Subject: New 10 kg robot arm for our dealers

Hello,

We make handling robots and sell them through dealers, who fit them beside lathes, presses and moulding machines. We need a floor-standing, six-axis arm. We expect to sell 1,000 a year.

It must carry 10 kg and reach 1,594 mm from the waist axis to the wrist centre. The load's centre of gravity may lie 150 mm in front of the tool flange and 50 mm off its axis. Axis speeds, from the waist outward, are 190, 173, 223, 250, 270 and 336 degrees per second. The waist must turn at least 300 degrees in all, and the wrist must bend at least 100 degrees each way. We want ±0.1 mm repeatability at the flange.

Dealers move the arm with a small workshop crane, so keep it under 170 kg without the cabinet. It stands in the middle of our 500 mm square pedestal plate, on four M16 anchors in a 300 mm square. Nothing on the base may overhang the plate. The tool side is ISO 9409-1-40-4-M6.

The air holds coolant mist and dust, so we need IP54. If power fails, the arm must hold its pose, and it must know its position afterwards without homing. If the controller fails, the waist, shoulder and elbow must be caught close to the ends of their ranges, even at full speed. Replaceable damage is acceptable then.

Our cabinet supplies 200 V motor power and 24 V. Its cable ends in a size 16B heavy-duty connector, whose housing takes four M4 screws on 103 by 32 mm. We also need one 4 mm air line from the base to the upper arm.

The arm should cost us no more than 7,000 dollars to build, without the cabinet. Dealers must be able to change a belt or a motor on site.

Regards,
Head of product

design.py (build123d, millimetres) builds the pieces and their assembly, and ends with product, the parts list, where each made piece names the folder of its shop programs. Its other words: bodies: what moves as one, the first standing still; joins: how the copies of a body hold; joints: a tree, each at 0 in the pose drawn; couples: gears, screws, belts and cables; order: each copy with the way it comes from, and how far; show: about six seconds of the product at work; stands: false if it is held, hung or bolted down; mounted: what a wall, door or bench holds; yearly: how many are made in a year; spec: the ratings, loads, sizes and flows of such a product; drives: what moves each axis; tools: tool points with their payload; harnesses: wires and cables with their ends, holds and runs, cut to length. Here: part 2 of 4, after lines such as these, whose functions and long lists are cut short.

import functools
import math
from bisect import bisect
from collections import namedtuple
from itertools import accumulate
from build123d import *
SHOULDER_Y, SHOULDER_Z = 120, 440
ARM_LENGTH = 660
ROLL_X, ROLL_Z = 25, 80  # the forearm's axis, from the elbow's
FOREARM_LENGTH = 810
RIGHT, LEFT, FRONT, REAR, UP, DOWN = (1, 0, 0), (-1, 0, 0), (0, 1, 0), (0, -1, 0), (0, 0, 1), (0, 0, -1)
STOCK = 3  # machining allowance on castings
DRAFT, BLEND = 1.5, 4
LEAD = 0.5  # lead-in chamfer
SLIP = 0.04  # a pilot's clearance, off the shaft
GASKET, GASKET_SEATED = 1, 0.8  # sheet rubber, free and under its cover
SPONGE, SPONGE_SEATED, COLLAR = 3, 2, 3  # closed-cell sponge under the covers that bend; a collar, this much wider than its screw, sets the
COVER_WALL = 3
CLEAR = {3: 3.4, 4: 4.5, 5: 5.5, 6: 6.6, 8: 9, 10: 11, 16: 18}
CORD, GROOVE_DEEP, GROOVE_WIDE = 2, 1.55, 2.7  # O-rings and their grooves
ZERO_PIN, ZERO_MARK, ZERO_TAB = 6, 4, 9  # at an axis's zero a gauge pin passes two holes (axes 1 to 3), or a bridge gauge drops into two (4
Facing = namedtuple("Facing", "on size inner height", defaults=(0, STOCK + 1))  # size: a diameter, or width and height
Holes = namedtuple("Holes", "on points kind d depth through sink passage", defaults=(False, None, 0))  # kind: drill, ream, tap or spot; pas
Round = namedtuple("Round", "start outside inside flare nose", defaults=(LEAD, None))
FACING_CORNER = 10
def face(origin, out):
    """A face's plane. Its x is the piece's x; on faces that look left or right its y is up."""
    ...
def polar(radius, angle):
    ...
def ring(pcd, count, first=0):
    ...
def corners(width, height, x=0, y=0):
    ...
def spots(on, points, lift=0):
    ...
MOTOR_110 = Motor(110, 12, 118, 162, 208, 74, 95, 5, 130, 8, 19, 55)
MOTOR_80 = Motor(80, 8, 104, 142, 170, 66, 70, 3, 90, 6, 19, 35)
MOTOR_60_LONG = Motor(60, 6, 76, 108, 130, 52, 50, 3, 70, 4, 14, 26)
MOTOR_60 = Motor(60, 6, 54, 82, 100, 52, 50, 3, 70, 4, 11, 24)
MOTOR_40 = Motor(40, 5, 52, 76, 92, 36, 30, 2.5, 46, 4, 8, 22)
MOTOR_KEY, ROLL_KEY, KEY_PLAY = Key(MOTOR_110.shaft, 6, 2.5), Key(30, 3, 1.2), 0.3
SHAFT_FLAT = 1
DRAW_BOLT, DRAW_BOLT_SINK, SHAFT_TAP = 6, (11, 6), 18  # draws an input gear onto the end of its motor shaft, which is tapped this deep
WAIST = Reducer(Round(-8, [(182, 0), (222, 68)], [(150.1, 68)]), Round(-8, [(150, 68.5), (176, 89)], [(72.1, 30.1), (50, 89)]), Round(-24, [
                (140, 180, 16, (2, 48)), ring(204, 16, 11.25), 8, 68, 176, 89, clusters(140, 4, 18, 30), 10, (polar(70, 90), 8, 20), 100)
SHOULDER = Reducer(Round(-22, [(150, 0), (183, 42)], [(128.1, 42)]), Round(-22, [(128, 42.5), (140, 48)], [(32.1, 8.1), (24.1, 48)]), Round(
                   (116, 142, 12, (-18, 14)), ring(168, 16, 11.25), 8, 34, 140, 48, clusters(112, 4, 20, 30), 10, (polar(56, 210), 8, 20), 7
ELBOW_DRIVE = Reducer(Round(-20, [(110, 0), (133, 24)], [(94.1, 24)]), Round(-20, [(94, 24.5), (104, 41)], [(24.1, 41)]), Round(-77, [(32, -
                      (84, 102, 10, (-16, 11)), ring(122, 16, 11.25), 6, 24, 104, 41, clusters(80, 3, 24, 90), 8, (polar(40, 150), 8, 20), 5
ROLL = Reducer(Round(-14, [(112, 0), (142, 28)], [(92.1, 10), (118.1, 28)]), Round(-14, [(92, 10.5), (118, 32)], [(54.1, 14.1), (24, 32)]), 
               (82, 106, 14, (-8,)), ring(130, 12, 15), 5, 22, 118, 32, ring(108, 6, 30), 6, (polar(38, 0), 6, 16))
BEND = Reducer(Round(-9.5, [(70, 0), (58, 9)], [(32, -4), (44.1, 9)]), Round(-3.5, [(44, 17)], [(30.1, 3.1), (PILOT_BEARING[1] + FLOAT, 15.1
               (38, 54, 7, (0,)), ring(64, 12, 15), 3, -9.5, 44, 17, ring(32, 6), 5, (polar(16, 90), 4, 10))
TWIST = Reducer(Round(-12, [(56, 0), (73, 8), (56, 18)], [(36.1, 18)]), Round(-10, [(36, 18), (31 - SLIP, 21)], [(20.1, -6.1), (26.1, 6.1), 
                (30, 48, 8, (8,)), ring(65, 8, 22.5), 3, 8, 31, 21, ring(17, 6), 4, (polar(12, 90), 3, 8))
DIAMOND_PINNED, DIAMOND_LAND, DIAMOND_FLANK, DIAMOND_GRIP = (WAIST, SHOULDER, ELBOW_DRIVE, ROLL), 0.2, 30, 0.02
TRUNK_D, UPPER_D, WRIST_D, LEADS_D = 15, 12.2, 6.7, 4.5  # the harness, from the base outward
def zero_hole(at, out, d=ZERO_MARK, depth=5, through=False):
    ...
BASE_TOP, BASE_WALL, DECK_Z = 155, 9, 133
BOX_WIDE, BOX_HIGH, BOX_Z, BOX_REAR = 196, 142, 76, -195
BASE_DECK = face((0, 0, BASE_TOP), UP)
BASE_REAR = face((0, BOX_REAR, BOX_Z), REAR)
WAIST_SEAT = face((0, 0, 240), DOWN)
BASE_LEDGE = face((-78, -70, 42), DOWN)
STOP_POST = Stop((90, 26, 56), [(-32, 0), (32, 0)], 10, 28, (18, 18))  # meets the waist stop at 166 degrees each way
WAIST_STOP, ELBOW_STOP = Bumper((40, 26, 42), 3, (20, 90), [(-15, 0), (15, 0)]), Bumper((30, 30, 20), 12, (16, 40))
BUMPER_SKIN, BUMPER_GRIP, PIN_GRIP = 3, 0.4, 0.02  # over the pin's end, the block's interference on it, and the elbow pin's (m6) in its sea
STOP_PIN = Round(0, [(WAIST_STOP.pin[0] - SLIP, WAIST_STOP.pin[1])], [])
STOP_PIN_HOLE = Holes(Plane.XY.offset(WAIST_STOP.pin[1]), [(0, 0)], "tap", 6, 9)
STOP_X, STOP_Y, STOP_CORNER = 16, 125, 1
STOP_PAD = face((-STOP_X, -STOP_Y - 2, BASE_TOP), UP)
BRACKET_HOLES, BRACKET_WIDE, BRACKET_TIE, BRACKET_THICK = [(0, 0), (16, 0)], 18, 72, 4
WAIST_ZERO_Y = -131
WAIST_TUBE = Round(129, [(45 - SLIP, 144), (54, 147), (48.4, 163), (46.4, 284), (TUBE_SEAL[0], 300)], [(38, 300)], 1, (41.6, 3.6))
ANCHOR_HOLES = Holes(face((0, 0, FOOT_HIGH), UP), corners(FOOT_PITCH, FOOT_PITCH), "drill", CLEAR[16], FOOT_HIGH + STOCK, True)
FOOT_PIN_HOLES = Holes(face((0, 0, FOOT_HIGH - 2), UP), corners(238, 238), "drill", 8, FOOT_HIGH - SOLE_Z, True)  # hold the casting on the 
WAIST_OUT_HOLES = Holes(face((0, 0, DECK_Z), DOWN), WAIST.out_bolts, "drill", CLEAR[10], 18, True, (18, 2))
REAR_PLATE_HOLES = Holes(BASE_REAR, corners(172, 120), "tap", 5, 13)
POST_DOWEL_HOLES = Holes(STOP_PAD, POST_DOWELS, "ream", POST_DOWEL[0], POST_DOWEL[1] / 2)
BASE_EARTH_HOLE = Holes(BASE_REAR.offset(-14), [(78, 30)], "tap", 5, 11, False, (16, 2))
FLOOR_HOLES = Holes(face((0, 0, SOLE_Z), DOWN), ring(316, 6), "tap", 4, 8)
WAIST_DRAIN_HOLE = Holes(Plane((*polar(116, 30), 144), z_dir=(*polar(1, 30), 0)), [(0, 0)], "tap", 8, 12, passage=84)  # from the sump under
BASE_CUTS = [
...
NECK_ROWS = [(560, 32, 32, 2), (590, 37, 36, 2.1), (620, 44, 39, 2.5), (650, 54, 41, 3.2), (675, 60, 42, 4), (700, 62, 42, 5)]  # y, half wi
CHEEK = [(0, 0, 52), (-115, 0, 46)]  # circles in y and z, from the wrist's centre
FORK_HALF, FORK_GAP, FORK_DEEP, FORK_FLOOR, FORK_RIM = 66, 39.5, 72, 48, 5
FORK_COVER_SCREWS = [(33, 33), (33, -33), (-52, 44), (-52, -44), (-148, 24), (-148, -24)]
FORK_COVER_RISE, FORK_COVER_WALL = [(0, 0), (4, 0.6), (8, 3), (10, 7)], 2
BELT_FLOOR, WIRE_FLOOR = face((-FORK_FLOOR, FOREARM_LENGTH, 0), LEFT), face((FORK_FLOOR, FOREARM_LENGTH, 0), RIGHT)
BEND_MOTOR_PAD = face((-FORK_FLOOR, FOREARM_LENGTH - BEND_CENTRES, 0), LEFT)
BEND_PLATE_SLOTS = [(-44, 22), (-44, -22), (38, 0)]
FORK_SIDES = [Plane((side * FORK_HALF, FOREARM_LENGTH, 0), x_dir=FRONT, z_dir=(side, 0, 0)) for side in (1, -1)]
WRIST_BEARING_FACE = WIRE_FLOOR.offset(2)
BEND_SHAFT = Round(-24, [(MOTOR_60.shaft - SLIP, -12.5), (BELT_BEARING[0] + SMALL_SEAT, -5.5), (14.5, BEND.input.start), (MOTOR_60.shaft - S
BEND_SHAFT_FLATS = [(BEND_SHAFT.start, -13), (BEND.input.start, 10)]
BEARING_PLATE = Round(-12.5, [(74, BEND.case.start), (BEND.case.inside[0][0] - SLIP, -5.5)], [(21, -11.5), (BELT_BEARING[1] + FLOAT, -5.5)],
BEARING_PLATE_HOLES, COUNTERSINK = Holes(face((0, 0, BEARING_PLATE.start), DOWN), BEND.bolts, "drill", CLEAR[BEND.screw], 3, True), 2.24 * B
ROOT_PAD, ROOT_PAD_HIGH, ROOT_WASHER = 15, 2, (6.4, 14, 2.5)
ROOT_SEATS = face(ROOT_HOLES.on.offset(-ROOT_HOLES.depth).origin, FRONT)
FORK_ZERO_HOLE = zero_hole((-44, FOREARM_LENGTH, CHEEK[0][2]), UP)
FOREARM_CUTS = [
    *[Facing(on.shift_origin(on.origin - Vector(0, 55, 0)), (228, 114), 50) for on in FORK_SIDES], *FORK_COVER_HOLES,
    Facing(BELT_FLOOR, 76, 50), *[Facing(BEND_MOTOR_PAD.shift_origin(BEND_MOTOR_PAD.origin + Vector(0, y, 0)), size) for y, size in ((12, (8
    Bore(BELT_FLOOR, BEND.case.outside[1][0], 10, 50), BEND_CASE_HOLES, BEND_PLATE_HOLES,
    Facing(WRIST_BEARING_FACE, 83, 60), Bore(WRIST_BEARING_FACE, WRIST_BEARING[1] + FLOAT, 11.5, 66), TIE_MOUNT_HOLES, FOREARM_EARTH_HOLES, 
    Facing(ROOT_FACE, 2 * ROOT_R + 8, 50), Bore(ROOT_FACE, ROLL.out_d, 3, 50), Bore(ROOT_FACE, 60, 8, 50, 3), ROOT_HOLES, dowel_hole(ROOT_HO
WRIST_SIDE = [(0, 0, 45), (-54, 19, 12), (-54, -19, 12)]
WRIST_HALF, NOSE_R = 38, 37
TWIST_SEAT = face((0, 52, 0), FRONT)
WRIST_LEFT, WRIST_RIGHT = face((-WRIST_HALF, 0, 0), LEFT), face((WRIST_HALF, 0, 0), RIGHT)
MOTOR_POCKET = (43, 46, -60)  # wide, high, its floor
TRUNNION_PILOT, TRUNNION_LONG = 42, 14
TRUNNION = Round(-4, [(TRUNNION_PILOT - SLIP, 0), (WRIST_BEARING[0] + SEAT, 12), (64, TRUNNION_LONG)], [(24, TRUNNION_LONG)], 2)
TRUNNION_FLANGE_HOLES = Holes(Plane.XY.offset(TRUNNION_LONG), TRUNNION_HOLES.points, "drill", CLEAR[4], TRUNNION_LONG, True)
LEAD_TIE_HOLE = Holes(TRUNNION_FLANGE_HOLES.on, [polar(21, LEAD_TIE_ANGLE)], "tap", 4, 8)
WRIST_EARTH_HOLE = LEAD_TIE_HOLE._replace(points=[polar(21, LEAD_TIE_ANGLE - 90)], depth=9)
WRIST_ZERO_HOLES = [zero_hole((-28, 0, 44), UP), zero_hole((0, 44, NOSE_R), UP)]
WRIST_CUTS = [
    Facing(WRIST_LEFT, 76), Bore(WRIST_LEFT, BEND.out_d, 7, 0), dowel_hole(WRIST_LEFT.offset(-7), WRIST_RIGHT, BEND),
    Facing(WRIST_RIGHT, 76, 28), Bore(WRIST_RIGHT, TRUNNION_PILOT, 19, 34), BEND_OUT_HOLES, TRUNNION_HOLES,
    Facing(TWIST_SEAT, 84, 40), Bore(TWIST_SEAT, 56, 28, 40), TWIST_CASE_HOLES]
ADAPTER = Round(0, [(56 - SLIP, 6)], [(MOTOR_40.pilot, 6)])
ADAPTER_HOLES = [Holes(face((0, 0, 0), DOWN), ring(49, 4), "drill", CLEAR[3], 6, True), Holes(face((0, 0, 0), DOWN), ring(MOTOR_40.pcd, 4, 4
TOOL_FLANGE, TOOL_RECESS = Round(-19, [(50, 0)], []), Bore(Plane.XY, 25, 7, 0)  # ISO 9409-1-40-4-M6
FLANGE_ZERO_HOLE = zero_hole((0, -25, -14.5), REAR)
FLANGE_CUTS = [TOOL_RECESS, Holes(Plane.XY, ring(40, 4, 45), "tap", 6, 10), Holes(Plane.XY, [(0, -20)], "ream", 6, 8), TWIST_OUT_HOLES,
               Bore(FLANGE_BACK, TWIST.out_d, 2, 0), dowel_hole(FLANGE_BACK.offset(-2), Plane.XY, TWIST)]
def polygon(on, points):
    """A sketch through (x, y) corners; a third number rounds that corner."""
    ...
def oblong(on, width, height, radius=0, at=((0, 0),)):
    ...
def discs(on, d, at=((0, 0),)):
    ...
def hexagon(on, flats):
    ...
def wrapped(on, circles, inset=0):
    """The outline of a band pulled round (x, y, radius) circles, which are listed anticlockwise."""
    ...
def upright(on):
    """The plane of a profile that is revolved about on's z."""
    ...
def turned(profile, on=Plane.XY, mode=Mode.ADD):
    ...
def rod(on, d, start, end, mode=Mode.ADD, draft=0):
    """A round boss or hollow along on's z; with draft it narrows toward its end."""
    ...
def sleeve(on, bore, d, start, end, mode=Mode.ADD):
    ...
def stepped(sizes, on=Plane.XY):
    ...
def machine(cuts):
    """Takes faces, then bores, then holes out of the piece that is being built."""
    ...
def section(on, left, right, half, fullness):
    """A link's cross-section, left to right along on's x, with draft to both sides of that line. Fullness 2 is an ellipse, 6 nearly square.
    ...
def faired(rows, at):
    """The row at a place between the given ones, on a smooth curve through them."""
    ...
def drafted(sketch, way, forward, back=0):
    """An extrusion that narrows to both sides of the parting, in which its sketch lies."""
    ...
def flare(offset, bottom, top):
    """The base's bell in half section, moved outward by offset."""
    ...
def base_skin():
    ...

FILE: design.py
@functools.cache
def base_room():
    with BuildPart() as room:
        revolve(flare(-BASE_WALL, 0, DECK_Z), Axis.Z)
        extrude(oblong(BASE_REAR.offset(STOCK + 2), BOX_WIDE - 2 * BASE_WALL, BOX_HIGH - 20, 30), -150)
        rod(WAIST_OUT_HOLES.on, WAIST.out_d, DECK_Z - BASE_TOP, 0, Mode.SUBTRACT)  # the deck keeps its thickness under the whole bolt circle
        rod(BASE_DECK, 38, -30, 5)
        extrude(oblong(BASE_LEDGE.offset(STOCK), 44, 18, 8, [(4, 0)]), -110, mode=Mode.SUBTRACT)
        extrude(oblong(STOP_PAD, *STOP_POST.size[:2], 12), -30, mode=Mode.SUBTRACT)
        extrude(oblong(BASE_EARTH_HOLE.on, 40, 20, 9, shifted(BASE_EARTH_HOLE.points, 10)), -18, mode=Mode.SUBTRACT)
    return room.part


def make_base():
    with BuildPart() as base:
        add(base_skin())
        add(base_room(), mode=Mode.SUBTRACT)
        machine([FOOT_PIN_HOLES, ANCHOR_HOLES, WAIST_DRAIN_HOLE, *BASE_CUTS])
    return base.part


def buffer_bracket(seat, side):
    """A knee on the cheek's edge, and the wedge on it that backs the whole of a buffer."""
    on, edge = Plane(CHEEK_FACE.location * seat), BUFFER_SIZE[0] / 2 + 3
    lean = BUFFER_REACH * math.tan(math.radians(DRAFT))
    drafted(polygon(on.offset(RIB_LEFT - CHEEK_RIGHT), [(-60, side * 8), (edge, side * 8, 5), (edge, -side * 42, 8), (-20, -side * 62), (-60, -side * 62)]), RIGHT, CHEEK_RIGHT - RIB_LEFT)
    loft([polygon(on.offset(z), [(-half, -side * front), (half, -side * front), (half, -side * outer), (-half, -side * inner)])
          for z, half, front, outer, inner in ((0, edge - 1.5, 0, 38, 50), (BUFFER_REACH, edge - 2.8, lean, 14, 16))])


@functools.cache
def turntable_skin():
    """It parts at x = 0, and has draft to both sides."""
    sole, axis = WAIST_SEAT.origin.Z - STOCK, face((0, SHOULDER_Y, SHOULDER_Z), RIGHT)
    rim = lambda angle: tuple(Vector(SHOULDER_Y, SHOULDER_Z) + Vector(polar(CHEEK_R - 3, angle)))[:2]
    with BuildPart() as skin:
        turned([(0, sole), (RIM_R, sole), (RIM_R, RIM_TOP, 4), (DRUM_R, RIM_TOP + 1, 4), (DRUM_R, TABLE_TOP - 2, 8), (NECK_R, TABLE_TOP + 1, 3), (NECK_R, NECK_TOP, 2), (0, NECK_TOP)])
        for x, y in corners(2, 2 * EAR_Y):  # four lashing ears
            loft([oblong(Plane.YZ.offset(x * reach), EAR_WIDE + more, EAR_THICK + more, 3, [(y, EAR_Z + EAR_THICK / 2)]) for reach, more in ((70, 2.6), (EAR_REACH - 2, -0.6), (EAR_REACH, -4))], ruled=True)
        drafted(polygon(Plane.YZ, [(-118, sole + 1), (-118, RIM_TOP - 1), (WAIST_ZERO_Y - 7, RIM_TOP - 1, 3), (WAIST_ZERO_Y - 7, sole + 1)]), RIGHT, 8, 8)  # the waist's zero mark
        # the waist motor's pedestal
        turned([(0, sole), (PEDESTAL_R + 3, sole), (PEDESTAL_R + 3, RIM_TOP - 2), (PEDESTAL_R, RIM_TOP + 3), (PEDESTAL_R, MOTOR_PAD_Z - 8, 6), (PEDESTAL_R + 16, MOTOR_PAD_Z + 1), (0, MOTOR_PAD_Z + 1)], face((PINION_X, 0, 0), UP))
        extrude(oblong(face((PINION_X, 0, MOTOR_PAD_Z), UP), MOTOR_PAD, MOTOR_PAD, 10), WAIST_MOTOR_PAD.origin.Z + STOCK - MOTOR_PAD_Z)
        # the cheek: a disc with a pad on each face, its foot, the rib behind it and the zero mark on top
        left, right = SHOULDER_MOTOR_PAD.origin.X - STOCK, SHOULDER_SEAT.origin.X + STOCK
        turned([(0, left), (77, left), (80, -1, 4), (100, -1, 3), (102, CHEEK_LEFT, 2), (CHEEK_R - 0.3, CHEEK_LEFT, 5), (CHEEK_R, 0), (CHEEK_R - 1, CHEEK_RIGHT, 2), (93, CHEEK_RIGHT), (92, right), (0, right)], axis)
        drafted(polygon(Plane.YZ, [(36, TABLE_TOP - 10), (100, sole + 1), (143, sole + 1), rim(-27), rim(-50), rim(-75), rim(-100), rim(-125), rim(-140)]), RIGHT, CHEEK_RIGHT, -CHEEK_LEFT)
        loft([oblong(Plane.YZ.offset(x), wide, high, 4, [(74, TABLE_TOP - 12 + high / 2)]) for x, wide, high in ((CHEEK_LEFT + 1, 60, 48), (-24, 54, 12))])  # the foot's flare
        drafted(polygon(Plane.YZ.offset(RIB_LEFT), [(-104, TABLE_TOP - 10), (60, TABLE_TOP - 10), (60, SHOULDER_Z), rim(147)]), RIGHT, CHEEK_RIGHT - RIB_LEFT)
        drafted(oblong(CHEEK_FACE.offset(-ZERO_TAB), 20, 34, 4, [(0, CHEEK_R + 5)]), RIGHT, ZERO_TAB)
        for seat, side in BUFFER_SEATS:
            buffer_bracket(seat, side)
    return skin.part


@functools.cache
def turntable_rooms():
    """For the centre gear, the pinion and the shoulder reducer."""
    return [revolve(polygon(upright(on), profile), Axis(on.origin, on.z_dir), mode=Mode.PRIVATE) for on, profile in (
        (WAIST_SEAT, [(0, 5), (87, 5), (86, -41, 2), (48, -41), (45, -38), (19, -38), (18, -90), (0, -90)]),
        (WAIST_MOTOR_PAD, [(0, 20), (31, 20), (31, -83.5, 2), (0, -83.5)]),
        (SHOULDER_SEAT, [(0, 5), (72, 5), (71, -27, 3), (17.5, -27), (17.5, -58), (0, -58)]))]


def make_turntable():
    with BuildPart() as turntable:
        add(turntable_skin())
        add(turntable_rooms(), mode=Mode.SUBTRACT)
        machine(TURNTABLE_CUTS + BUFFER_HOLES)
    return turntable.part


def arm_section(z, wall=0):
    inner, outer, _ = faired(ARM_ROWS, z)
    if 0 <= z <= ARM_LENGTH:
        half = faired([r for r in ARM_ROWS if r[3]], z)[2]
    else:
        half = math.sqrt(HUB_R ** 2 - z ** 2 if z < 0 else HEAD_R ** 2 - (z - ARM_LENGTH) ** 2)
    return section(Plane.XY.offset(z), inner + wall, outer - wall, half - wall, 7)


@functools.cache
def arm_skin():
    ends = (83, 70, 56, 42, 28, 14)
    heights = [-polar(HUB_R, a)[1] for a in ends] + list(range(0, ARM_LENGTH + 1, 30)) + [ARM_LENGTH + polar(HEAD_R, a)[1] for a in ends[::-1]]
    tip, low, high = ARM_LUG
    with BuildPart() as skin:
        loft([arm_section(z) for z in heights])
        rod(HUB_FACE, 2 * HUB_R - 5, -30, STOCK)
        rod(HEAD_FACE, 2 * HEAD_R - 5, -14, STOCK)
        drafted(polygon(Plane.XZ, [(tip, low, 3), (84, low, 6), (108, 86), (130, 86), (130, high), (tip, high, 3)]), FRONT, LUG_FRONT, LUG_REAR)
        fillet(skin.edges(Select.NEW), BLEND - 1)
        rod(ARM_STOP_PAD, 44, -31, STOCK, draft=9)
        drafted(oblong(Plane.XZ, ZERO_TAB, 30, 3, [(HEAD_FACE.origin.X + 2 + ZERO_TAB / 2, ARM_LENGTH + ELBOW_ZERO_R - 7)]), FRONT, 9, 9)  # the elbow's zero mark
        for z, x in ARM_PADS:
            extrude(wrapped(face((x + STOCK, 0, z), RIGHT), [(12, 0, 13), (-12, 0, 13)]), -24)
    return skin.part


@functools.cache
def arm_room():
    boss = HUB_LEDGE.origin.X - HUB_FLOOR.origin.X + STOCK
    with BuildPart() as room:
        loft([arm_section(z, ARM_WALL) for z in range(45, ARM_LENGTH - 20, 30)])
        rod(HUB_FLOOR, 2 * HUB_R - 14, -30, 0, Mode.SUBTRACT)
        rod(HEAD_FLOOR, 2 * HEAD_R - 14, -30, -0.5, Mode.SUBTRACT)
        turned([(0, boss), (33, boss, 3), (38, 0, 3), (43, 0), (45, STOCK), (65, STOCK), (67, 0), (HUB_RECESS / 2, 0, 2), (HUB_RECESS / 2 + 3, 100), (0, 100)], HUB_FLOOR)
        turned([(0, STOCK), (48, STOCK), (50, -0.5), (HEAD_RECESS / 2 + 1, -0.5, 2), (HEAD_RECESS / 2 + 3, 65), (0, 65)], HEAD_FLOOR)
        turned([(0, 5), (27, 5), (23, -36, 5), (0, -36)], HUB_FACE)  # grease rooms over the input gears
        turned([(0, 5), (20, 5), (19, -9, 3), (0, -9)], HEAD_FACE)
    return room.part


def make_lower_arm():
    with BuildPart() as arm:
        add(arm_skin())
        add(arm_room(), mode=Mode.SUBTRACT)
        machine(ARM_GREASE_HOLES + ARM_CUTS)
    return arm.part


@functools.cache
def elbow_skin():
    left, top = CAP_FACE.origin.X - STOCK, LOAD_PAD.origin
    with BuildPart() as skin:
        extrude(wrapped(Plane.YZ.offset(left), DRUM), 92 - left)
        turned([(0, 90), (92, 90), (92, 94), (95.5, 95), (95.5, DRUM_END, 2), (87, DRUM_END), (86, COLLAR_END + STOCK), (0, COLLAR_END + STOCK)], Plane.YZ)
        # the roll housing, its nose and the load pad on top
        loft([wrapped(Plane.XZ.offset(-y), PEAR, inset) for y, inset in ((BELT_COVER_FACE.origin.Y - STOCK, 0), (0, -1.8), (PEAR_FRONT - 8, 1), (PEAR_FRONT - 2, 3.5), (PEAR_FRONT, 9))], ruled=True)
        rod(ROLL_SEAT, 153, -100, STOCK, draft=DRAFT)
        wide, long = LOAD_PAD_SIZE
        drafted(oblong(Plane.XZ, wide, 50, 6, [(top.X, top.Z + 4.8 - 25)]), FRONT, top.Y + long / 2, long / 2 - top.Y)
        extrude(wrapped(ELBOW_GLAND.offset(STOCK), [(0, -2, 24), (0, 14, 22)]), -30)
        drafted(oblong(Plane.XZ, 40, 60, 4, [(-44, 142)]), FRONT, PEAR_FRONT - 8, 20)  # the shoulder on its left side
        extrude(oblong(HATCH_FACE.offset(-16), HATCH_SIZE[0] + 3, HATCH_SIZE[1] + 3, HATCH_SIZE[2]), 16 + STOCK, taper=3)
        fillet(skin.edges(Select.NEW), BLEND / 2)
        for place, side in ELBOW_LUGS:  # buttressed lugs that meet the arm's stop
            extrude(polygon(Plane(LUG_HOLES.on.location * place), [(80, 0), (121, 0, 3), (116, side * 30, 8), (78, side * 33), (72, side * 28)]), ELBOW_LUG_THICK, LEFT)
    return skin.part


@functools.cache
def elbow_room():
    pad = ELBOW_MOTOR_PAD.origin.X - STOCK
    with BuildPart() as room:
        extrude(wrapped(Plane.YZ.offset(CAP_FACE.origin.X - 5), DRUM, ELBOW_WALL), 181)
        extrude(oblong(BELT_COVER_FACE.offset(16), 198, 30, 0, [(0, 52)]), -24, mode=Mode.SUBTRACT)  # the wall behind the whole of the belt cover's seat
        extrude(wrapped(BELT_COVER_FACE.offset(5), PEAR, ELBOW_WALL), -189)
        rod(ROLL_SEAT, 134, -90, -25)
        # the cup that carries motor and reducer, the bulkhead with its pads, and the screw bosses
        turned([(0, pad), (56, pad), (57, 54, 5), (70, 64), (75, 70), (75, 98), (0, 98)], Plane.YZ, Mode.SUBTRACT)
        extrude(oblong(BULKHEAD, 240, 160, 0, [(-15, 53)]), -BULKHEAD_THICK, mode=Mode.SUBTRACT)
        rod(ELBOW_DRAIN_HOLE.on, 18, -45, 0, Mode.SUBTRACT)
        rod(BULKHEAD, 52, -1, STOCK, Mode.SUBTRACT)
        extrude(discs(ROLL_MOTOR_PAD, 10, ROLL_PLATE_SLOTS), STOCK, mode=Mode.SUBTRACT)
        extrude(discs(CAP_FACE.offset(STOCK), 14, CAP_SCREWS), -24, mode=Mode.SUBTRACT)
        extrude(discs(BELT_COVER_FACE.offset(STOCK), 14, BELT_COVER_SCREWS), -30, mode=Mode.SUBTRACT)
        # windows for the roll motor and its shaft
        extrude(oblong(ROLL_MOTOR_PAD.offset(5), 65, 68, 7), -20)
        turned([(0, 5), (18, 5), (18, -6), (24, -12), (0, -12)], BULKHEAD)  # its funnel leads the bearing in from the front
        rod(ROLL_SEAT, 106, -30, 5)
        turned([(0, 0), (17.5, 0), (17.5, 28), (45, 28, 5), (46, 91), (67, 91), (67, 126), (0, 126)], Plane.YZ)
    return room.part


def make_elbow_housing():
    with BuildPart() as housing:
        add(elbow_skin())
        add(elbow_room(), mode=Mode.SUBTRACT)
        machine([LUG_HOLES, SIDE_PORT, *ELBOW_CUTS])
    return housing.part


def rib_section(y, crest, angle):
    """One of the forearm's six ribs. The slanted ones have an upright outer flank, so that they leave the sand."""
    x, z = polar(crest, angle)
    i, j = math.copysign(1, x), math.copysign(1, z)
    if angle % 180 == 0:
        return polygon(Plane.XZ.offset(-y), [(i * 24, -9), (x - i, -4, 2.5), (x, 0), (x - i, 4, 2.5), (i * 24, 9)])
    return polygon(Plane.XZ.offset(-y), [(x + i * 5, j * 12), (x + i * 3.5, z - j * 2, 3), (x - i * 3.5, z + j * 2, 3), (i * 4, j * 26)])


@functools.cache
def forearm_skin():
    axis, root = face((0, 0, 0), FRONT), ROOT_FACE.origin.Y
    with BuildPart() as skin:
        turned([(0, root - STOCK), (ROOT_R, root - STOCK), (ROOT_R, root + ROOT_THICK, 2), TUBE[0], (*TUBE[1], 400), *TUBE[2:], (0, TUBE[-1][1])], axis)
        loft([section(face((0, y, 0), FRONT), -wide, wide, high, fullness) for y, wide, high, fullness in NECK_ROWS])
        for angle in range(0, 360, 60):
            loft([rib_section(y, faired(RIB_CREST, y)[0], angle) for y in (178, 200, 230, 270, 320, 380, 440, 500, 550, 590, 625)])
        extrude(wrapped(face((0, FOREARM_LENGTH, 0), RIGHT), CHEEK), FORK_HALF + STOCK, both=True)
        fillet(skin.edges(Select.NEW), BLEND)
        gap = [oblong(Plane.XY.offset(z), 2 * (FORK_GAP + more), 2 * (FORK_DEEP + more), 4 + more, [(0, FOREARM_LENGTH)]) for z, more in ((-60, 1.3), (0, 0), (60, 1.3))]
        loft(gap, ruled=True, mode=Mode.SUBTRACT)
        extrude(discs(ROOT_SEATS.offset(STOCK), ROOT_PAD, ROLL.out_bolts), -STOCK - ROOT_PAD_HIGH - 1)
    return skin.part


@functools.cache
def forearm_room():
    root = ROOT_FACE.origin.Y
    with BuildPart() as room:
        for on in FORK_SIDES:  # a pocket in each cheek, with bosses for the cover's screws
            extrude(wrapped(on.offset(5), CHEEK, FORK_RIM), FORK_FLOOR - FORK_HALF - 5)
            extrude(discs(on.offset(STOCK), 9, FORK_COVER_SCREWS), -25, mode=Mode.SUBTRACT)
        rod(BELT_FLOOR, 74, -1, STOCK, Mode.SUBTRACT)
        rod(WRIST_BEARING_FACE, 82, -3, STOCK, Mode.SUBTRACT)
        rod(WRIST_BEARING_FACE, 98, -3, 0, Mode.SUBTRACT)
        extrude(discs(BEND_MOTOR_PAD, 11, BEND_PLATE_SLOTS), STOCK, mode=Mode.SUBTRACT)
        extrude(oblong(BEND_MOTOR_PAD.offset(5), 66, 66, 6), -MOTOR_60.brake - 9)
        rod(BEND_MOTOR_PAD, MOTOR_60.cap + 6, -2 * FORK_FLOOR - 5, 0)
        rod(BELT_FLOOR, 52, -11, 5)
        rod(WIRE_FLOOR, 72, -11, 7)
        turned([(0, root - 5), (27, root - 5), (27, root + 14), (35, root + 28), *[(r - TUBE_WALL, y) for r, y in TUBE[1:]], (0, TUBE[-1][1])], face((0, 0, 0), FRONT))
        loft([section(face((0, y, 0), FRONT), -min(wide - 6, 39), min(wide - 6, 44), high - 6, fullness) for y, wide, high, fullness in NECK_ROWS[:-1]])
        extrude(oblong(WIRE_FLOOR.offset(2), 30, 30, 8, [(-142, 0)]), -22)  # the harness's way into the right cheek
    return room.part


def make_forearm():
    with BuildPart() as forearm:
        add(forearm_skin())
        add(forearm_room(), mode=Mode.SUBTRACT)
        extrude(discs(ROOT_SEATS, ROOT_PAD + 1, ROLL.out_bolts), STOCK + 1, mode=Mode.SUBTRACT)
        machine([*FOREARM_CUTS, FORK_ZERO_HOLE])
    return forearm.part


@functools.cache
def wrist_skin():
    with BuildPart() as skin:
        side = WRIST_HALF - 0.5
        loft([wrapped(Plane.YZ.offset(x), WRIST_SIDE, inset) for x, inset in ((-side, 4), (3 - side, 1), (0, 0), (side - 3, 1), (side, 4))], ruled=True)
        rod(TWIST_SEAT, 2 * NOSE_R, -45, STOCK)
        for on in (WRIST_LEFT, WRIST_RIGHT):
            rod(on, 68, -2, STOCK, draft=5)
    return skin.part


@functools.cache
def wrist_room():
    wide, high, floor = MOTOR_POCKET
    with BuildPart() as room:
        extrude(oblong(face((0, floor, 0), FRONT), wide, high, 10), 24 - floor)
        rod(TWIST_SEAT, 50, -28, 5)
        extrude(wrapped(Plane.YZ, [(-4, 0, 35), (-34, 0, 25)]), wide / 2 - 2, both=True)
        rod(WRIST_RIGHT, TRUNNION_PILOT - 2 * STOCK, -20, 5)
        extrude(oblong(face((wide / 2, 0, 0), FRONT), 11, 16, 3), 30)  # passes the leads as the motor slides in
    return room.part


def make_wrist_body():
    with BuildPart() as body:
        add(wrist_skin())
        add(wrist_room(), mode=Mode.SUBTRACT)
        machine(WRIST_CUTS + WRIST_ZERO_HOLES)
    return body.part


# ================================================================ Moulded covers: the rim lies on z = 0, each screw sits in a scallop
# facets: the way each flat looks, its distance at the rim, its lean; collar: how far one stands below the rim round each screw
Cover = namedtuple("Cover", "outline rise wall screws screw facets collar", defaults=((), SPONGE_SEATED))
SCALLOP_LONG, SCALLOP_FLARE = 20, 5
GATE_FLAT = (1.6, 8, 2.5)  # a flat on the rim, where the gate is cut off flush
ELBOW_CAP = Cover([(-y, z, r) for y, z, r in DRUM], CAP_RISE, COVER_WALL, CAP_SCREWS, 4, [(0, 96, 25), (184, 95, 25)])
BELT_COVER = Cover(PEAR, BELT_COVER_RISE, COVER_WALL, BELT_COVER_SCREWS, 4, [(-90, -42, 28)])

FORK_COVER = Cover(CHEEK, FORK_COVER_RISE, FORK_COVER_WALL, FORK_COVER_SCREWS, 3, collar=0)
CELL_COVER = Cover([(x, y, 8) for x, y in corners(BATTERY_COVER[0] - 16, BATTERY_COVER[1] - 16)], [(0, 0), (BATTERY_COVER[2], 1.2)], 2.2, BATTERY_COVER_SCREWS, 3)


def cut_facets(cover, inset):
    for turn, distance, lean in cover.facets:
        extrude(oblong(Plane(Rot(0, 0, turn) * Pos(distance, 0) * Rot(0, 90 - lean, 0)).offset(-inset), 300, 300), 40, mode=Mode.SUBTRACT)


def cut_scallops(cover, inset, bottom):
    """A drafted channel over each screw, open toward the nearest part of the rim."""
    r, top = cover.screw + 0.5 + inset, cover.rise[-1][0] + 1
    for x, y in cover.screws:
        outward = min(range(360), key=lambda angle: max(Vector(u - x, v - y).dot(Vector(polar(1, angle))) + radius for u, v, radius in cover.outline))
        mouth, = shifted([polar(SCALLOP_LONG, outward)], x, y)
        channel = [(x, y, r), (*mouth, r + SCALLOP_FLARE)]
        loft([wrapped(Plane.XY.offset(z), channel, (bottom - z) * math.tan(math.radians(DRAFT))) for z in (bottom, top)], ruled=True, mode=Mode.SUBTRACT)


def gate_point(cover):
    """Where the rim reaches furthest along x."""
    x, y, r = max(cover.outline, key=lambda circle: circle[0] + circle[2])
    return x + r, 0 if (x, -y, r) in cover.outline else y


def cover_skin(cover):
    with BuildPart() as skin:
        loft([wrapped(Plane.XY.offset(z), cover.outline, inset) for z, inset in cover.rise])
        cut_facets(cover, 0)
        cut_scallops(cover, 0, cover.wall)
        if cover.collar:
            extrude(discs(Plane.XY, cover.screw + COLLAR, cover.screws), -cover.collar)
            extrude(oblong(Plane.XY, *GATE_FLAT[:2], 0, shifted([gate_point(cover)], -GATE_FLAT[0] / 2)), GATE_FLAT[2])
        extrude(discs(Plane.XY.offset(cover.wall), CLEAR[cover.screw], cover.screws), -cover.wall - cover.collar, mode=Mode.SUBTRACT)
    return skin.part


def cover_room(cover):
    top = cover.rise[-1][0]
    with BuildPart() as room:
        loft([wrapped(Plane.XY.offset(z - cover.wall * (z / top) ** 3), cover.outline, inset + cover.wall * (1 - 0.6 * (len(cover.rise) > 2) * (z / top) ** 3)) for z, inset in cover.rise])
        cut_facets(cover, cover.wall)
        cut_scallops(cover, 0.8 * cover.wall, 0)
    return room.part


def shell(cover):
    with BuildPart() as piece:
        add(cover_skin(cover))
        add(cover_room(cover), mode=Mode.SUBTRACT)
    return piece.part


def make_elbow_cap():
    return shell(ELBOW_CAP)


def make_belt_cover():
    return shell(BELT_COVER)


def make_fork_cover():
    return shell(FORK_COVER)


def make_battery_cover():
    return shell(CELL_COVER)


def make_buffer():
    with BuildPart() as buffer:
        extrude(polygon(Plane.YZ, BUFFER_SECTION), BUFFER_SIZE[0] / 2, both=True)
        machine([BUFFER_FOOT_HOLES])
    return buffer.part


def bumper(sizes):
    with BuildPart() as block:
        extrude(oblong(Plane.XY, *sizes.size[:2], sizes.corner), sizes.size[2])
        fillet(block.faces().sort_by(Axis.Z)[-1].edges(), 2)
        r, deep = (sizes.pin[0] - BUMPER_GRIP) / 2, sizes.size[2] - BUMPER_SKIN
        turned([(0, 0), (r + LEAD, 0), (r, 2 * LEAD), (r, deep), (0, deep)], mode=Mode.SUBTRACT)
        if sizes.cells:
            extrude(oblong(Plane.XY, 3, 18, 1, sizes.cells), deep, mode=Mode.SUBTRACT)
    return block.part


def make_waist_stop():
    with BuildPart() as block:
        add(bumper(WAIST_STOP))
        rod(Plane.XY.offset(WAIST_STOP.size[2]), CLEAR[STOP_PIN_HOLE.d], -BUMPER_SKIN, 0, Mode.SUBTRACT)
    return block.part


def make_elbow_stop():
    return bumper(ELBOW_STOP)


def make_waist_grommet():
    """A cup whose floor closes on the harness, which is potted in it on the bench. Its bead snaps under the step in the turntable's neck."""
    r, high, bore, floor = NECK_BORE / 2 + 0.6, NECK_TOP - NECK_STEP, GROMMET_BORE / 2, GROMMET_FLOOR - GROMMET_BEAD
    with BuildPart() as piece:
        turned([(bore, floor), (TRUNK_D / 2, floor), (TRUNK_D / 2, -GROMMET_BEAD), (r - 1.5, -GROMMET_BEAD), (r + 0.9, -0.8), (r + 0.9, 0),
                (r, 0), (r, high), (r + 2, high), (r + 2, high + GROMMET_RIM, 1.5), (bore, high + GROMMET_RIM)])
    return piece.part


# ================================================================ Gaskets
def gasket(outline, wide, screws, d, thick=GASKET):
    hole = CLEAR[d] if thick == GASKET else d + COLLAR + 0.4
    with BuildPart() as piece:
        extrude(wrapped(Plane.XY, outline), thick)
        extrude(wrapped(Plane.XY, outline, wide) - discs(Plane.XY, hole + 6.4, screws), thick, mode=Mode.SUBTRACT)
        extrude(discs(Plane.XY, hole, screws), thick, mode=Mode.SUBTRACT)
    return piece.part


def corner_circles(width, height, radius):
    return [(x, y, radius) for x, y in corners(width - 2 * radius, height - 2 * radius)]


def make_rear_gasket():
    return gasket(corner_circles(BOX_WIDE - 4, BOX_HIGH - 4, 10), 9, REAR_PLATE_HOLES.points, REAR_PLATE_HOLES.d, SPONGE)


def make_hatch_gasket():
    return gasket(corner_circles(*HATCH_SIZE), 7, HATCH_HOLES.points, HATCH_HOLES.d)


def make_battery_gasket():
    return gasket(CELL_COVER.outline, 7, CELL_COVER.screws, CELL_COVER.screw, SPONGE)


def make_cap_gasket():
    return gasket(ELBOW_CAP.outline, ELBOW_WALL, ELBOW_CAP.screws, ELBOW_CAP.screw, SPONGE)


def make_belt_cover_gasket():
    with BuildPart() as piece:
        add(gasket(BELT_COVER.outline, ELBOW_WALL, BELT_COVER.screws, BELT_COVER.screw, SPONGE))
        extrude(discs(Plane.XY, PULLEY_RELIEF.size, [(ROLL_X, ROLL_Z)]), SPONGE, mode=Mode.SUBTRACT)
    return piece.part


def make_fork_gasket():
    return gasket(FORK_COVER.outline, FORK_RIM, FORK_COVER.screws, FORK_COVER.screw)


# ================================================================ Laser-cut plates
# holes: (diameter, points) cut by the laser; slots: points of slots along slot_angle; taps: Holes drilled afterwards
Plate = namedtuple("Plate", "outline thick holes slots slot_angle taps", defaults=((), 0, ()))


def rounded_corners(width, height, radius, x=0, y=0):
    return [(*p, radius) for p in corners(width, height, x, y)]


def shifted(points, x, y=0):
    return [(u + x, v + y) for u, v in points]


def tapped(thick, d, points):
    return Holes(Plane.XY.offset(thick), points, "tap", d, thick, True)


STANDOFFS = shifted(BOARD_SCREWS, *BOARD_AT)
REAR_PLATE = Plate(rounded_corners(BOX_WIDE - 4, BOX_HIGH - 4, 10), REAR_PLATE_THICK, [(CLEAR[5], [*REAR_PLATE_HOLES.points, EARTH_POINT]), (AIR_HOLE, [AIR_INLET, LEAD_HOLE]), (BACKUP_BARREL[0] + 0.4, [BACKUP_POINT])],
                   taps=[tapped(REAR_PLATE_THICK, CELL_COVER.screw, shifted(BATTERY_COVER_SCREWS, BATTERY_X)), tapped(REAR_PLATE_THICK, 3, shifted(HOLDER_SCREWS, BATTERY_X)),
                         Holes(Plane.XY.offset(REAR_PLATE_THICK), STANDOFFS, "ream", 4.2, REAR_PLATE_THICK, True), tapped(REAR_PLATE_THICK, 3, shifted(BACKUP_SCREWS, *BACKUP_POINT))])
FLOOR_PLATE = Plate([(*p, 60) for p in ring(334, 12)], 1, [(CLEAR[4], FLOOR_HOLES.points)])  # bedded in sealant on the sole
HATCH = Plate(rounded_corners(*HATCH_SIZE), HATCH_THICK, [(CLEAR[4], HATCH_HOLES.points), (AIR_HOLE, [AIR_OUTLET])])
ROLL_PLATE = Plate([(48, -30, 6), (48, 4, 6), (30, 8, 3), (30, 29.5, 5), (-30, 29.5, 5), (-30, 8, 3), (-48, 4, 6), (-48, -30, 6)], MOTOR_PLATE_THICK, [(MOTOR_60.pilot + 0.3, [(0, 0)])],
                   ROLL_PLATE_SLOTS, 90, [tapped(MOTOR_PLATE_THICK, MOTOR_60.screw, ring(MOTOR_60.pcd, 4, 45))])
BEND_PLATE_EDGE = [(-52, 30, 5), (29.5, 30, 5), (29.5, 11, 3), (42, 7, 2), (42, CLEAR[4] / 2, 0.5), (34, CLEAR[4] / 2, 2)]  # its third slot is open, to clear the cheek's rim
BEND_PLATE = Plate([(x, -y, r) for x, y, r in BEND_PLATE_EDGE] + BEND_PLATE_EDGE[::-1], MOTOR_PLATE_THICK, ROLL_PLATE.holes,
                   BEND_PLATE_SLOTS[:2], 0, ROLL_PLATE.taps)
BRACKET_EDGE = [(-8, BRACKET_WIDE / 2, 3), (BRACKET_TIE - 5, BRACKET_WIDE / 2, 1), (BRACKET_TIE - 4, 5, 1), (BRACKET_TIE + 4, 5, 1), (BRACKET_TIE + 5, BRACKET_WIDE / 2, 1), (BRACKET_TIE + 9, BRACKET_WIDE / 2, 2)]
CABLE_BRACKET = Plate([(x, -y, r) for x, y, r in BRACKET_EDGE] + BRACKET_EDGE[::-1], BRACKET_THICK, [(CLEAR[5], BRACKET_HOLES)],
                      [(BRACKET_TIE - 10, 0)], 90)  # its neck takes the tie, and the slot that of a harness which crosses it
# The guard walls the roll shaft off from the elbow's wiring. Two tongues are bent away from the shaft, and the harness is tied on them.
GUARD_THICK, GUARD_KNEE, GUARD_TONGUE_Y = 2, 53, 44
GUARD_BEND = math.pi / 2 * 1.38 * GUARD_THICK
SHAFT_GUARD = Plate([(-6, -40, 4), (49, -40, 4), (49, -9), (72, -9, 1), (73, -5, 1), (81, -5, 1), (82, -9, 1), (86, -9, 2), (86, 9, 2), (82, 9, 1), (81, 5, 1), (73, 5, 1), (72, 9, 1), (49, 9),
                     (49, GUARD_TONGUE_Y - 7), (110, GUARD_TONGUE_Y - 7, 3), (110, GUARD_TONGUE_Y + 7, 3), (49, GUARD_TONGUE_Y + 7), (49, 84, 4), (-6, 84, 4)],
                    GUARD_THICK, [(CLEAR[5], GUARD_HOLES.points)], [(94, GUARD_TONGUE_Y)], 90)


def plate(sizes):
    with BuildPart() as piece:
        extrude(polygon(Plane.XY, sizes.outline), sizes.thick, UP)
        for d, points in sizes.holes:
            extrude(discs(Plane.XY, d, points), sizes.thick, mode=Mode.SUBTRACT)
        if sizes.slots:
            with BuildSketch(), Locations(*sizes.slots):
                SlotCenterToCenter(SLOT_TRAVEL, CLEAR[4], sizes.slot_angle)
            extrude(amount=sizes.thick, mode=Mode.SUBTRACT)
        machine(sizes.taps)
    return piece.part


def make_rear_plate():
    return plate(REAR_PLATE)


def make_floor_plate():
    return plate(FLOOR_PLATE)


def make_hatch():
    return plate(HATCH)


def make_roll_motor_plate():
    return plate(ROLL_PLATE)


def make_bend_motor_plate():
    return plate(BEND_PLATE)


def make_cable_bracket():
    return plate(CABLE_BRACKET)


def make_shaft_guard():
    flat, knee, outer = plate(SHAFT_GUARD), Plane.YZ.offset(GUARD_KNEE), 2 * GUARD_THICK
    web, tongues = flat.split(knee, Keep.BOTTOM), flat.split(knee.offset(GUARD_BEND), Keep.TOP)
    with BuildPart() as guard:
        add(web)
        revolve(web.faces().group_by(Axis.X)[-1], Axis((GUARD_KNEE, 0, outer), REAR), 90)
        add([Pos(GUARD_KNEE + outer, 0, outer - GUARD_KNEE - GUARD_BEND) * Rot(0, -90, 0) * tongue for tongue in tongues])
    return guard.part


# ================================================================ Turned and milled pieces
def round_piece(sizes, holes=()):
    with BuildPart() as piece:
        stepped(sizes)
        machine(holes)
    return piece.part


def tooth_gaps(teeth):
    """The gaps of an involute spur gear with a pressure angle of 20 degrees; a tooth stands on +x."""
    pitch, pressure = MODULE * teeth / 2, math.radians(20)
    base, root, tip = pitch * math.cos(pressure), pitch - 1.25 * MODULE, pitch + 1.2 * MODULE
    involute = lambda a: math.tan(a) - a
    half_gap = lambda r: math.degrees((math.pi * MODULE / 2 + BACKLASH) / (2 * pitch) - involute(pressure) + involute(math.acos(min(base / r, 1))))
    low = max(base, root + 0.4)
    flank = [polar(r, half_gap(r)) for r in (low, pitch, tip)]
    other = [(x, -y) for x, y in flank]
    with BuildSketch() as gap:
        with BuildLine():
            ThreePointArc(*flank)
            ThreePointArc(*other)
            Line(flank[2], other[2])
            Polyline(flank[0], polar(root, 0.8 * half_gap(low)), polar(root, -0.8 * half_gap(low)), other[0])
        make_face()
    return Sketch([Rot(0, 0, (k + 0.5) * 360 / teeth) * gap.face() for k in range(teeth)])


def keyway(start, end, mode=Mode.SUBTRACT, play=KEY_PLAY, key=MOTOR_KEY):
    reach = key.shaft / 2 + key.proud + play
    extrude(oblong(Plane.XY.offset(start), reach, key.wide, 0, [(reach / 2, 0)]), end - start, mode=mode)


def make_centre_gear():
    with BuildPart() as gear:
        stepped(CENTRE_GEAR)
        machine([GEAR_HOLES])
        extrude(tooth_gaps(GEAR_TEETH), GEAR_WIDE, UP, mode=Mode.SUBTRACT)
    return gear.part


def make_pinion():
    with BuildPart() as pinion:
        stepped(PINION)
        keyway(PINION_SEAT, PINION.inside[-1][1])
        machine([PINION_HOLE])
        extrude(tooth_gaps(PINION_TEETH), PINION.outside[0][1], UP, mode=Mode.SUBTRACT)
    return pinion.part


def pulley_radius(sizes):
    return round(sizes.teeth * BELT_PITCH / (2 * math.pi) - PITCH_LINE, 2)


def pulley_blank(sizes):
    return Round(-PULLEY_RIM, [(round(2 * pulley_radius(sizes)) + 5, 0), (2 * pulley_radius(sizes), PULLEY_WIDE)], [(sizes.bore, PULLEY_WIDE)])


def pulley_hole(sizes):
    return Holes(face((pulley_radius(sizes), 0, PULLEY_WIDE / 2), RIGHT), [(0, 0)], "tap", 4, pulley_radius(sizes) - sizes.bore / 2, True)


def pulley(sizes):
    """An HTD 5M pulley with one rim. The two of a belt face opposite ways, so that each guides one edge."""
    with BuildPart() as piece:
        stepped(pulley_blank(sizes))
        with BuildSketch(), PolarLocations(pulley_radius(sizes) - PULLEY_GROOVE_DEEP + 4, sizes.teeth):
            SlotOverall(8, PULLEY_GROOVE)
        extrude(amount=PULLEY_WIDE, mode=Mode.SUBTRACT)
        if sizes.key:
            keyway(-PULLEY_RIM, PULLEY_WIDE, key=sizes.key)
        machine([pulley_hole(sizes)])
    return piece.part


def make_roll_pulley():
    return pulley(ROLL_PULLEY)


def make_roll_motor_pulley():
    return pulley(ROLL_MOTOR_PULLEY)


def make_bend_pulley():
    return pulley(BEND_PULLEY)


def make_waist_stop_pin():
    return round_piece(STOP_PIN, [STOP_PIN_HOLE])


def make_waist_tube():
    return round_piece(WAIST_TUBE)


def make_roll_tube():
    return plain_ring(*ROLL_TUBE)


def make_tube_collar():
    return round_piece(TUBE_COLLAR)


def roll_key():
    with BuildPart() as key:
        with BuildSketch(KEY_SEAT):
            SlotOverall(ROLL_KEY_LONG, ROLL_KEY.wide, 90)
        extrude(amount=ROLL_KEY.wide)
    return key.part


def make_roll_shaft():
    with BuildPart() as shaft:
        stepped(ROLL_SHAFT)
        machine([ROLL_SHAFT_HOLES])
        add(roll_key(), mode=Mode.SUBTRACT)
    return shaft.part


def make_bend_shaft():
    with BuildPart() as shaft:
        stepped(BEND_SHAFT)
        for start, end in BEND_SHAFT_FLATS:
            shaft_flat(MOTOR_60.shaft, start, end)
    return shaft.part


def make_bearing_plate():
    with BuildPart() as piece:
        stepped(BEARING_PLATE)
        with Locations(*spots(BEARING_PLATE_HOLES.on, BEARING_PLATE_HOLES.points)):
            CounterSinkHole(BEARING_PLATE_HOLES.d / 2, COUNTERSINK / 2, counter_sink_angle=90)
    return piece.part


def make_trunnion():
    return round_piece(TRUNNION, [TRUNNION_FLANGE_HOLES, LEAD_TIE_HOLE, WRIST_EARTH_HOLE])


def make_motor_adapter():
    return round_piece(ADAPTER, ADAPTER_HOLES)


def make_tool_flange():
    return round_piece(TOOL_FLANGE, [*FLANGE_CUTS, FLANGE_ZERO_HOLE])


def make_roll_spacer():
    return round_piece(ROLL_SPACER)


def post_cuts():
    (long, thick, high), screws, d, grip, (wide, rise) = STOP_POST
    top = high - rise
    shoulders = [Facing(face((side * (wide / 2 + long / 4), 0, top), UP), (long / 2, thick + 2 * FACING_CORNER + 2), 0, rise) for side in (-1, 1)]
    return [*shoulders, Holes(Plane.XY.offset(top), screws, "drill", CLEAR[d], top, True, (CAP_HEADS[d][0] + 1, top - grip)),
            zero_hole((STOP_X, WAIST_ZERO_Y - STOP_PAD.origin.Y, top), UP, ZERO_PIN, 10), POST_DOWEL_HOLES._replace(on=face((0, 0, 0), DOWN), depth=POST_DOWEL_HOLES.depth + 1)]


def make_stop_post():
    with BuildPart() as block:
        extrude(oblong(Plane.XY, *STOP_POST.size[:2], STOP_CORNER), STOP_POST.size[2])
        machine(post_cuts())
    return block.part


# ================================================================ Bought units
def motor_outline(m, z):
    """The extruded housing: its corners are open for the screws, and each side has two flutes."""
    notch = m.frame - 2 * polar(m.pcd / 2, 45)[0] + 2.1 * m.screw
    flutes = [p for x, y in corners(m.frame, 0.4 * m.frame) for p in ((x, y), (y, x))]
    with BuildSketch(Plane.XY.offset(z)) as drawn:
        Rectangle(m.frame, m.frame)
        with Locations(*corners(m.frame, m.frame)):
            RectangleRounded(notch, notch, m.screw, mode=Mode.SUBTRACT)
        with Locations(*flutes):
            Rectangle(m.frame / 20, m.frame / 20, mode=Mode.SUBTRACT)
    return drawn.sketch


def motor_sockets(m):
    """The mouths of a motor's power socket and encoder socket."""
    if m is MOTOR_110:
        return face((0, m.frame / 2 + 12, -m.stator - 18), FRONT), face((0, m.cap / 2 + 14, -m.brake - 22), FRONT)
    if m is MOTOR_60:
        return [face((0, y, -m.length), DOWN) for y in (-8, 8)]
    if m is MOTOR_40:  # its leads leave together
        return [face((0, m.frame / 2, -34), FRONT)] * 2
    return face((0, m.frame / 2, -(m.stator + m.brake) / 2), FRONT), face((0, m.cap / 2 + 2, -(m.brake + m.length) / 2), FRONT)


def socket_boss(m, mouth):
    if m is MOTOR_110:
        extrude(oblong(mouth.offset(-8), 34, 34, 3), -14)
        rod(mouth, 20, -8, 0)
    elif m in (MOTOR_80, MOTOR_60_LONG):
        extrude(oblong(mouth, 20, 14, 2), -8)


def motor_stator(m):
    with BuildPart() as stator:
        extrude(oblong(Plane.XY, m.frame, m.frame, m.screw), -m.flange)
        extrude(motor_outline(m, -m.flange), m.flange - m.stator)
        stepped(Round(-1, [(m.pilot - SLIP, m.pilot_high)], []))
        extrude(discs(Plane.XY, CLEAR[m.screw], ring(m.pcd, 4, 45)), -m.flange, mode=Mode.SUBTRACT)
        rod(Plane.XY, m.shaft + 0.1, -m.stator, m.pilot_high, Mode.SUBTRACT)
        rod(Plane.XY, m.frame / 2 + 1, 7.9 - m.stator, -m.flange - 7.9, Mode.SUBTRACT)
        if m in MOTOR_O_RINGS:
            face_groove(Plane.XY, MOTOR_O_RINGS[m])
    return stator.part


def shaft_flat(d, start, end, mode=Mode.SUBTRACT):
    extrude(oblong(Plane.XY.offset(start), 2 * SHAFT_FLAT, d, 0, [(d / 2, 0)]), end - start, mode=mode)


def shaft_tap(m):
    return Holes(Plane.XY.offset(m.shaft_long), [(0, 0)], "tap", DRAW_BOLT, SHAFT_TAP)


def motor_rotor(m):
    with BuildPart() as rotor:
        stepped(Round(-m.brake - 10, [(m.shaft, 8 - m.stator), (m.frame / 2, -m.flange - 8), (m.shaft, m.shaft_long)], []))
        if m.shaft == MOTOR_110.shaft:
            keyway(12, m.shaft_long - 2, Mode.ADD, 0)
            unit_taps(shaft_tap(m))
        else:
            shaft_flat(m.shaft, 6, m.shaft_long)
    return rotor.part


def motor_brake(m):
    with BuildPart() as brake:
        extrude(motor_outline(m, -m.stator), m.stator - m.brake)
        socket_boss(m, motor_sockets(m)[0])
        rod(Plane.XY, m.shaft + 0.1, -m.brake, -m.stator, Mode.SUBTRACT)
    return brake.part


def motor_encoder(m):
    with BuildPart() as encoder:
        turned([(0, -m.length), (m.cap / 2 - 1, -m.length, m.cap / 12), (m.cap / 2, -m.brake), (0, -m.brake)])
        socket_boss(m, motor_sockets(m)[1])
        rod(Plane.XY, m.shaft + 0.1, -m.brake - 11, -m.brake, Mode.SUBTRACT)
    return encoder.part


MOTOR_O_RINGS = {MOTOR_110: 100, MOTOR_80: 73}
PILOT_RING_Z = -4


def face_groove(on, bore):
    sleeve(on, bore + CORD - GROOVE_WIDE, bore + CORD + GROOVE_WIDE, -GROOVE_DEEP, 0, Mode.SUBTRACT)


def unit_taps(holes):
    extrude(discs(holes.on, holes.d, holes.points), -holes.depth, mode=Mode.SUBTRACT)


def output_taps(r):
    return Holes(Plane.XY.offset(r.out), r.out_bolts, "tap", r.out_screw, 2 * r.out_screw)


WAIST_INPUT_TAPS = Holes(face((0, 0, WAIST.input.start), DOWN), GEAR_HOLES.points, "tap", 5, 9)
ROLL_INPUT_TAPS = Holes(face((0, 0, ROLL.input.start), DOWN), ROLL_SHAFT_HOLES.points, "tap", 4, 9)
TWIST_CASE_TAPS = Holes(face((0, 0, TWIST.case.start), DOWN), ADAPTER_HOLES[0].points, "tap", 3, 7)


def reducer_case(r):
    bore, outside, wide, places = r.bearing
    with BuildPart() as case:
        stepped(r.case)
        for z in places:
            sleeve(Plane.XY, bore, outside, z, z + wide, Mode.SUBTRACT)
        extrude(discs(Plane.XY, CLEAR[r.screw], r.bolts), r.grip, mode=Mode.SUBTRACT)
        if r in (SHOULDER, ROLL):
            extrude(discs(Plane.XY.offset(r.grip), CAP_HEADS[r.screw][0] + 0.8, r.bolts), 9, mode=Mode.SUBTRACT)
        if r is TWIST:
            unit_taps(TWIST_CASE_TAPS)
        if r.o_ring:
            pilot = r.case.outside[0][0]
            sleeve(Plane.XY.offset(PILOT_RING_Z), pilot - 2 * GROOVE_DEEP, pilot + 1, -GROOVE_WIDE / 2, GROOVE_WIDE / 2, Mode.SUBTRACT)
    return case.part


def reducer_bearing(r):
    return plain_ring(*r.bearing[:3])


def reducer_output(r):
    bore, outside, wide, places = r.bearing
    with BuildPart() as output:
        stepped(r.output)
        for z in places:
            sleeve(Plane.XY, bore - 0.1, outside, z - 0.05, z + wide + 0.05, Mode.SUBTRACT)
        unit_taps(output_taps(r))
        at, d, long = r.dowel
        extrude(discs(Plane.XY.offset(r.out), d, [at]), -long / 2 - 1, mode=Mode.SUBTRACT)
        if r.o_ring:
            face_groove(Plane.XY.offset(r.out), r.o_ring)
    return output.part


def reducer_input(r):
    with BuildPart() as shaft:
        stepped(r.input)
        if r in (SHOULDER, ELBOW_DRIVE):  # the input gear's hub takes the motor's keyed shaft, and seats on its end
            drive = DRIVES["Shoulder" if r is SHOULDER else "Elbow"]
            floor = drive.motor_at.position.X + drive.motor.shaft_long - drive.at.position.X
            (hub, shoulder), tip = r.input.outside[0], r.input.outside[-1][1]
            machine([Holes(Plane.XY.offset(tip), [(0, 0)], "drill", CLEAR[DRAW_BOLT], tip - floor, True, DRAW_BOLT_SINK)])
            turned([(hub / 2, shoulder - 4), (hub / 2, shoulder), (hub / 2 - 1.5, shoulder)], mode=Mode.SUBTRACT)  # leads it through the lip seal
            rod(Plane.XY, MOTOR_110.shaft, r.input.start, floor, Mode.SUBTRACT)
            keyway(r.input.start, floor)
        elif r is BEND:
            shaft_flat(MOTOR_60.shaft, r.input.start, r.input.inside[0][1], Mode.ADD)
        elif r is TWIST:
            rod(Plane.XY, MOTOR_40.shaft, r.input.start, 5, Mode.SUBTRACT)
            shaft_flat(MOTOR_40.shaft, r.input.start, 5, Mode.ADD)
        else:
            unit_taps(WAIST_INPUT_TAPS if r is WAIST else ROLL_INPUT_TAPS)
    return shaft.part


def plain_ring(bore, outside, wide):
    with BuildPart() as piece:
        sleeve(Plane.XY, bore, outside, 0, wide)
    return piece.part


def bearing_ring(sizes, outer):
    """One ring of a ball bearing; the balls are drawn as a rib of the outer ring."""
    bore, outside, wide = sizes
    split = bore / 2 + (outside - bore) / 6 + 0.05 * outer
    rib, back, relief = 0.25 * wide + 0.05 * outer, (outside if outer else bore) / 2, outer * wide / 5
    with BuildPart() as piece:
        turned([(back, 0), (split + relief, 0), (split, rib), (split - 0.6, rib), (split - 0.6, wide - rib), (split, wide - rib), (split + relief, wide), (back, wide)])
    return piece.part


def lip_seal(sizes):  # its rim is drawn at the size of its bore
    shaft, outside, wide = sizes[0] / 2, sizes[1] / 2, sizes[2]
    with BuildPart() as seal:
        turned([(shaft + 1, 0), (outside, 0), (outside, wide), (outside - 2, wide), (outside - 2, 2), (shaft + 2.5, 2), (shaft + 2, wide - 1), (shaft + 0.5, wide - 1), (shaft - 0.2, wide - 2)])
    return seal.part


@functools.cache
def o_ring(bore):
    with BuildPart() as piece:
        Torus((bore + CORD) / 2, CORD / 2)
    return piece.part


def timing_belt(first, second, centres):
    wheels = [(0, 0, pulley_radius(first)), (centres, 0, pulley_radius(second))]
    with BuildPart() as belt:  # its teeth are left out
        extrude(wrapped(Plane.XY, wheels, -BELT_BACK), BELT_WIDE)
        extrude(wrapped(Plane.XY, wheels), BELT_WIDE, mode=Mode.SUBTRACT)
    return belt.part


CAP_HEADS = {3: (5.5, 2.5), 4: (7, 3), 5: (8.5, 4), 6: (10, 5), 8: (13, 6), 10: (16, 8)}  # ISO 4762: head and key


@functools.cache
def screw(standard, d, length):
    head, key = CAP_HEADS[d]
    top = {"ISO4762": d, "ISO7380": 0.55 * d, "ISO4026": 0, "ISO10642": 0}[standard]
    crown = {"ISO4762": [(d / 2, 0), (head / 2, 0), (head / 2, 0.9 * d), (head / 2 - 0.1 * d, d)], "ISO7380": [(d / 2, 0), (0.95 * d, 0), (0.95 * d, 0.1 * d), (0.75 * d, 0.35 * d), (0.4 * d, top)],
             "ISO4026": [(d / 2, 0)], "ISO10642": [(d / 2, -0.62 * d), (1.12 * d, 0)]}[standard]
    with BuildPart() as piece:
        turned([(0, -length), (d / 2 - 0.4, -length), (d / 2, 0.4 - length), *crown, (0, top)])
        extrude(hexagon(Plane.XY.offset(top), key if standard == "ISO4762" else d / 2), -0.45 * d, mode=Mode.SUBTRACT)
    return piece.part


def nut(d, flats, high):
    with BuildPart() as piece:
        extrude(hexagon(Plane.XY, flats), high)
        rod(Plane.XY, d, 0, high, Mode.SUBTRACT)
    return piece.part


@functools.cache
def pin(d, length):
    return round_piece(Round(0, [(d, length)], []))


@functools.cache
def diamond_pin(d, length):
    """Its upper half is the round shank. The head bears only on two lands, at +y and -y, and so leaves its hole free along x."""
    head, land = d - SLIP, DIAMOND_LAND * d
    reach = math.sqrt(head ** 2 - land ** 2) / 2
    ridge = land / 2 + reach * math.tan(math.radians(DIAMOND_FLANK))
    with BuildPart() as piece:
        stepped(Round(0, [(head, length / 2), (d + DIAMOND_GRIP, length)], []))
        for side in (1, -1):
            relief = [(side * x, side * y) for x, y in ((land / 2, reach), (ridge, 0), (land / 2, -reach), (d, -reach), (d, reach))]
            extrude(polygon(Plane.XY, relief), length / 2, UP, mode=Mode.SUBTRACT)
    return piece.part
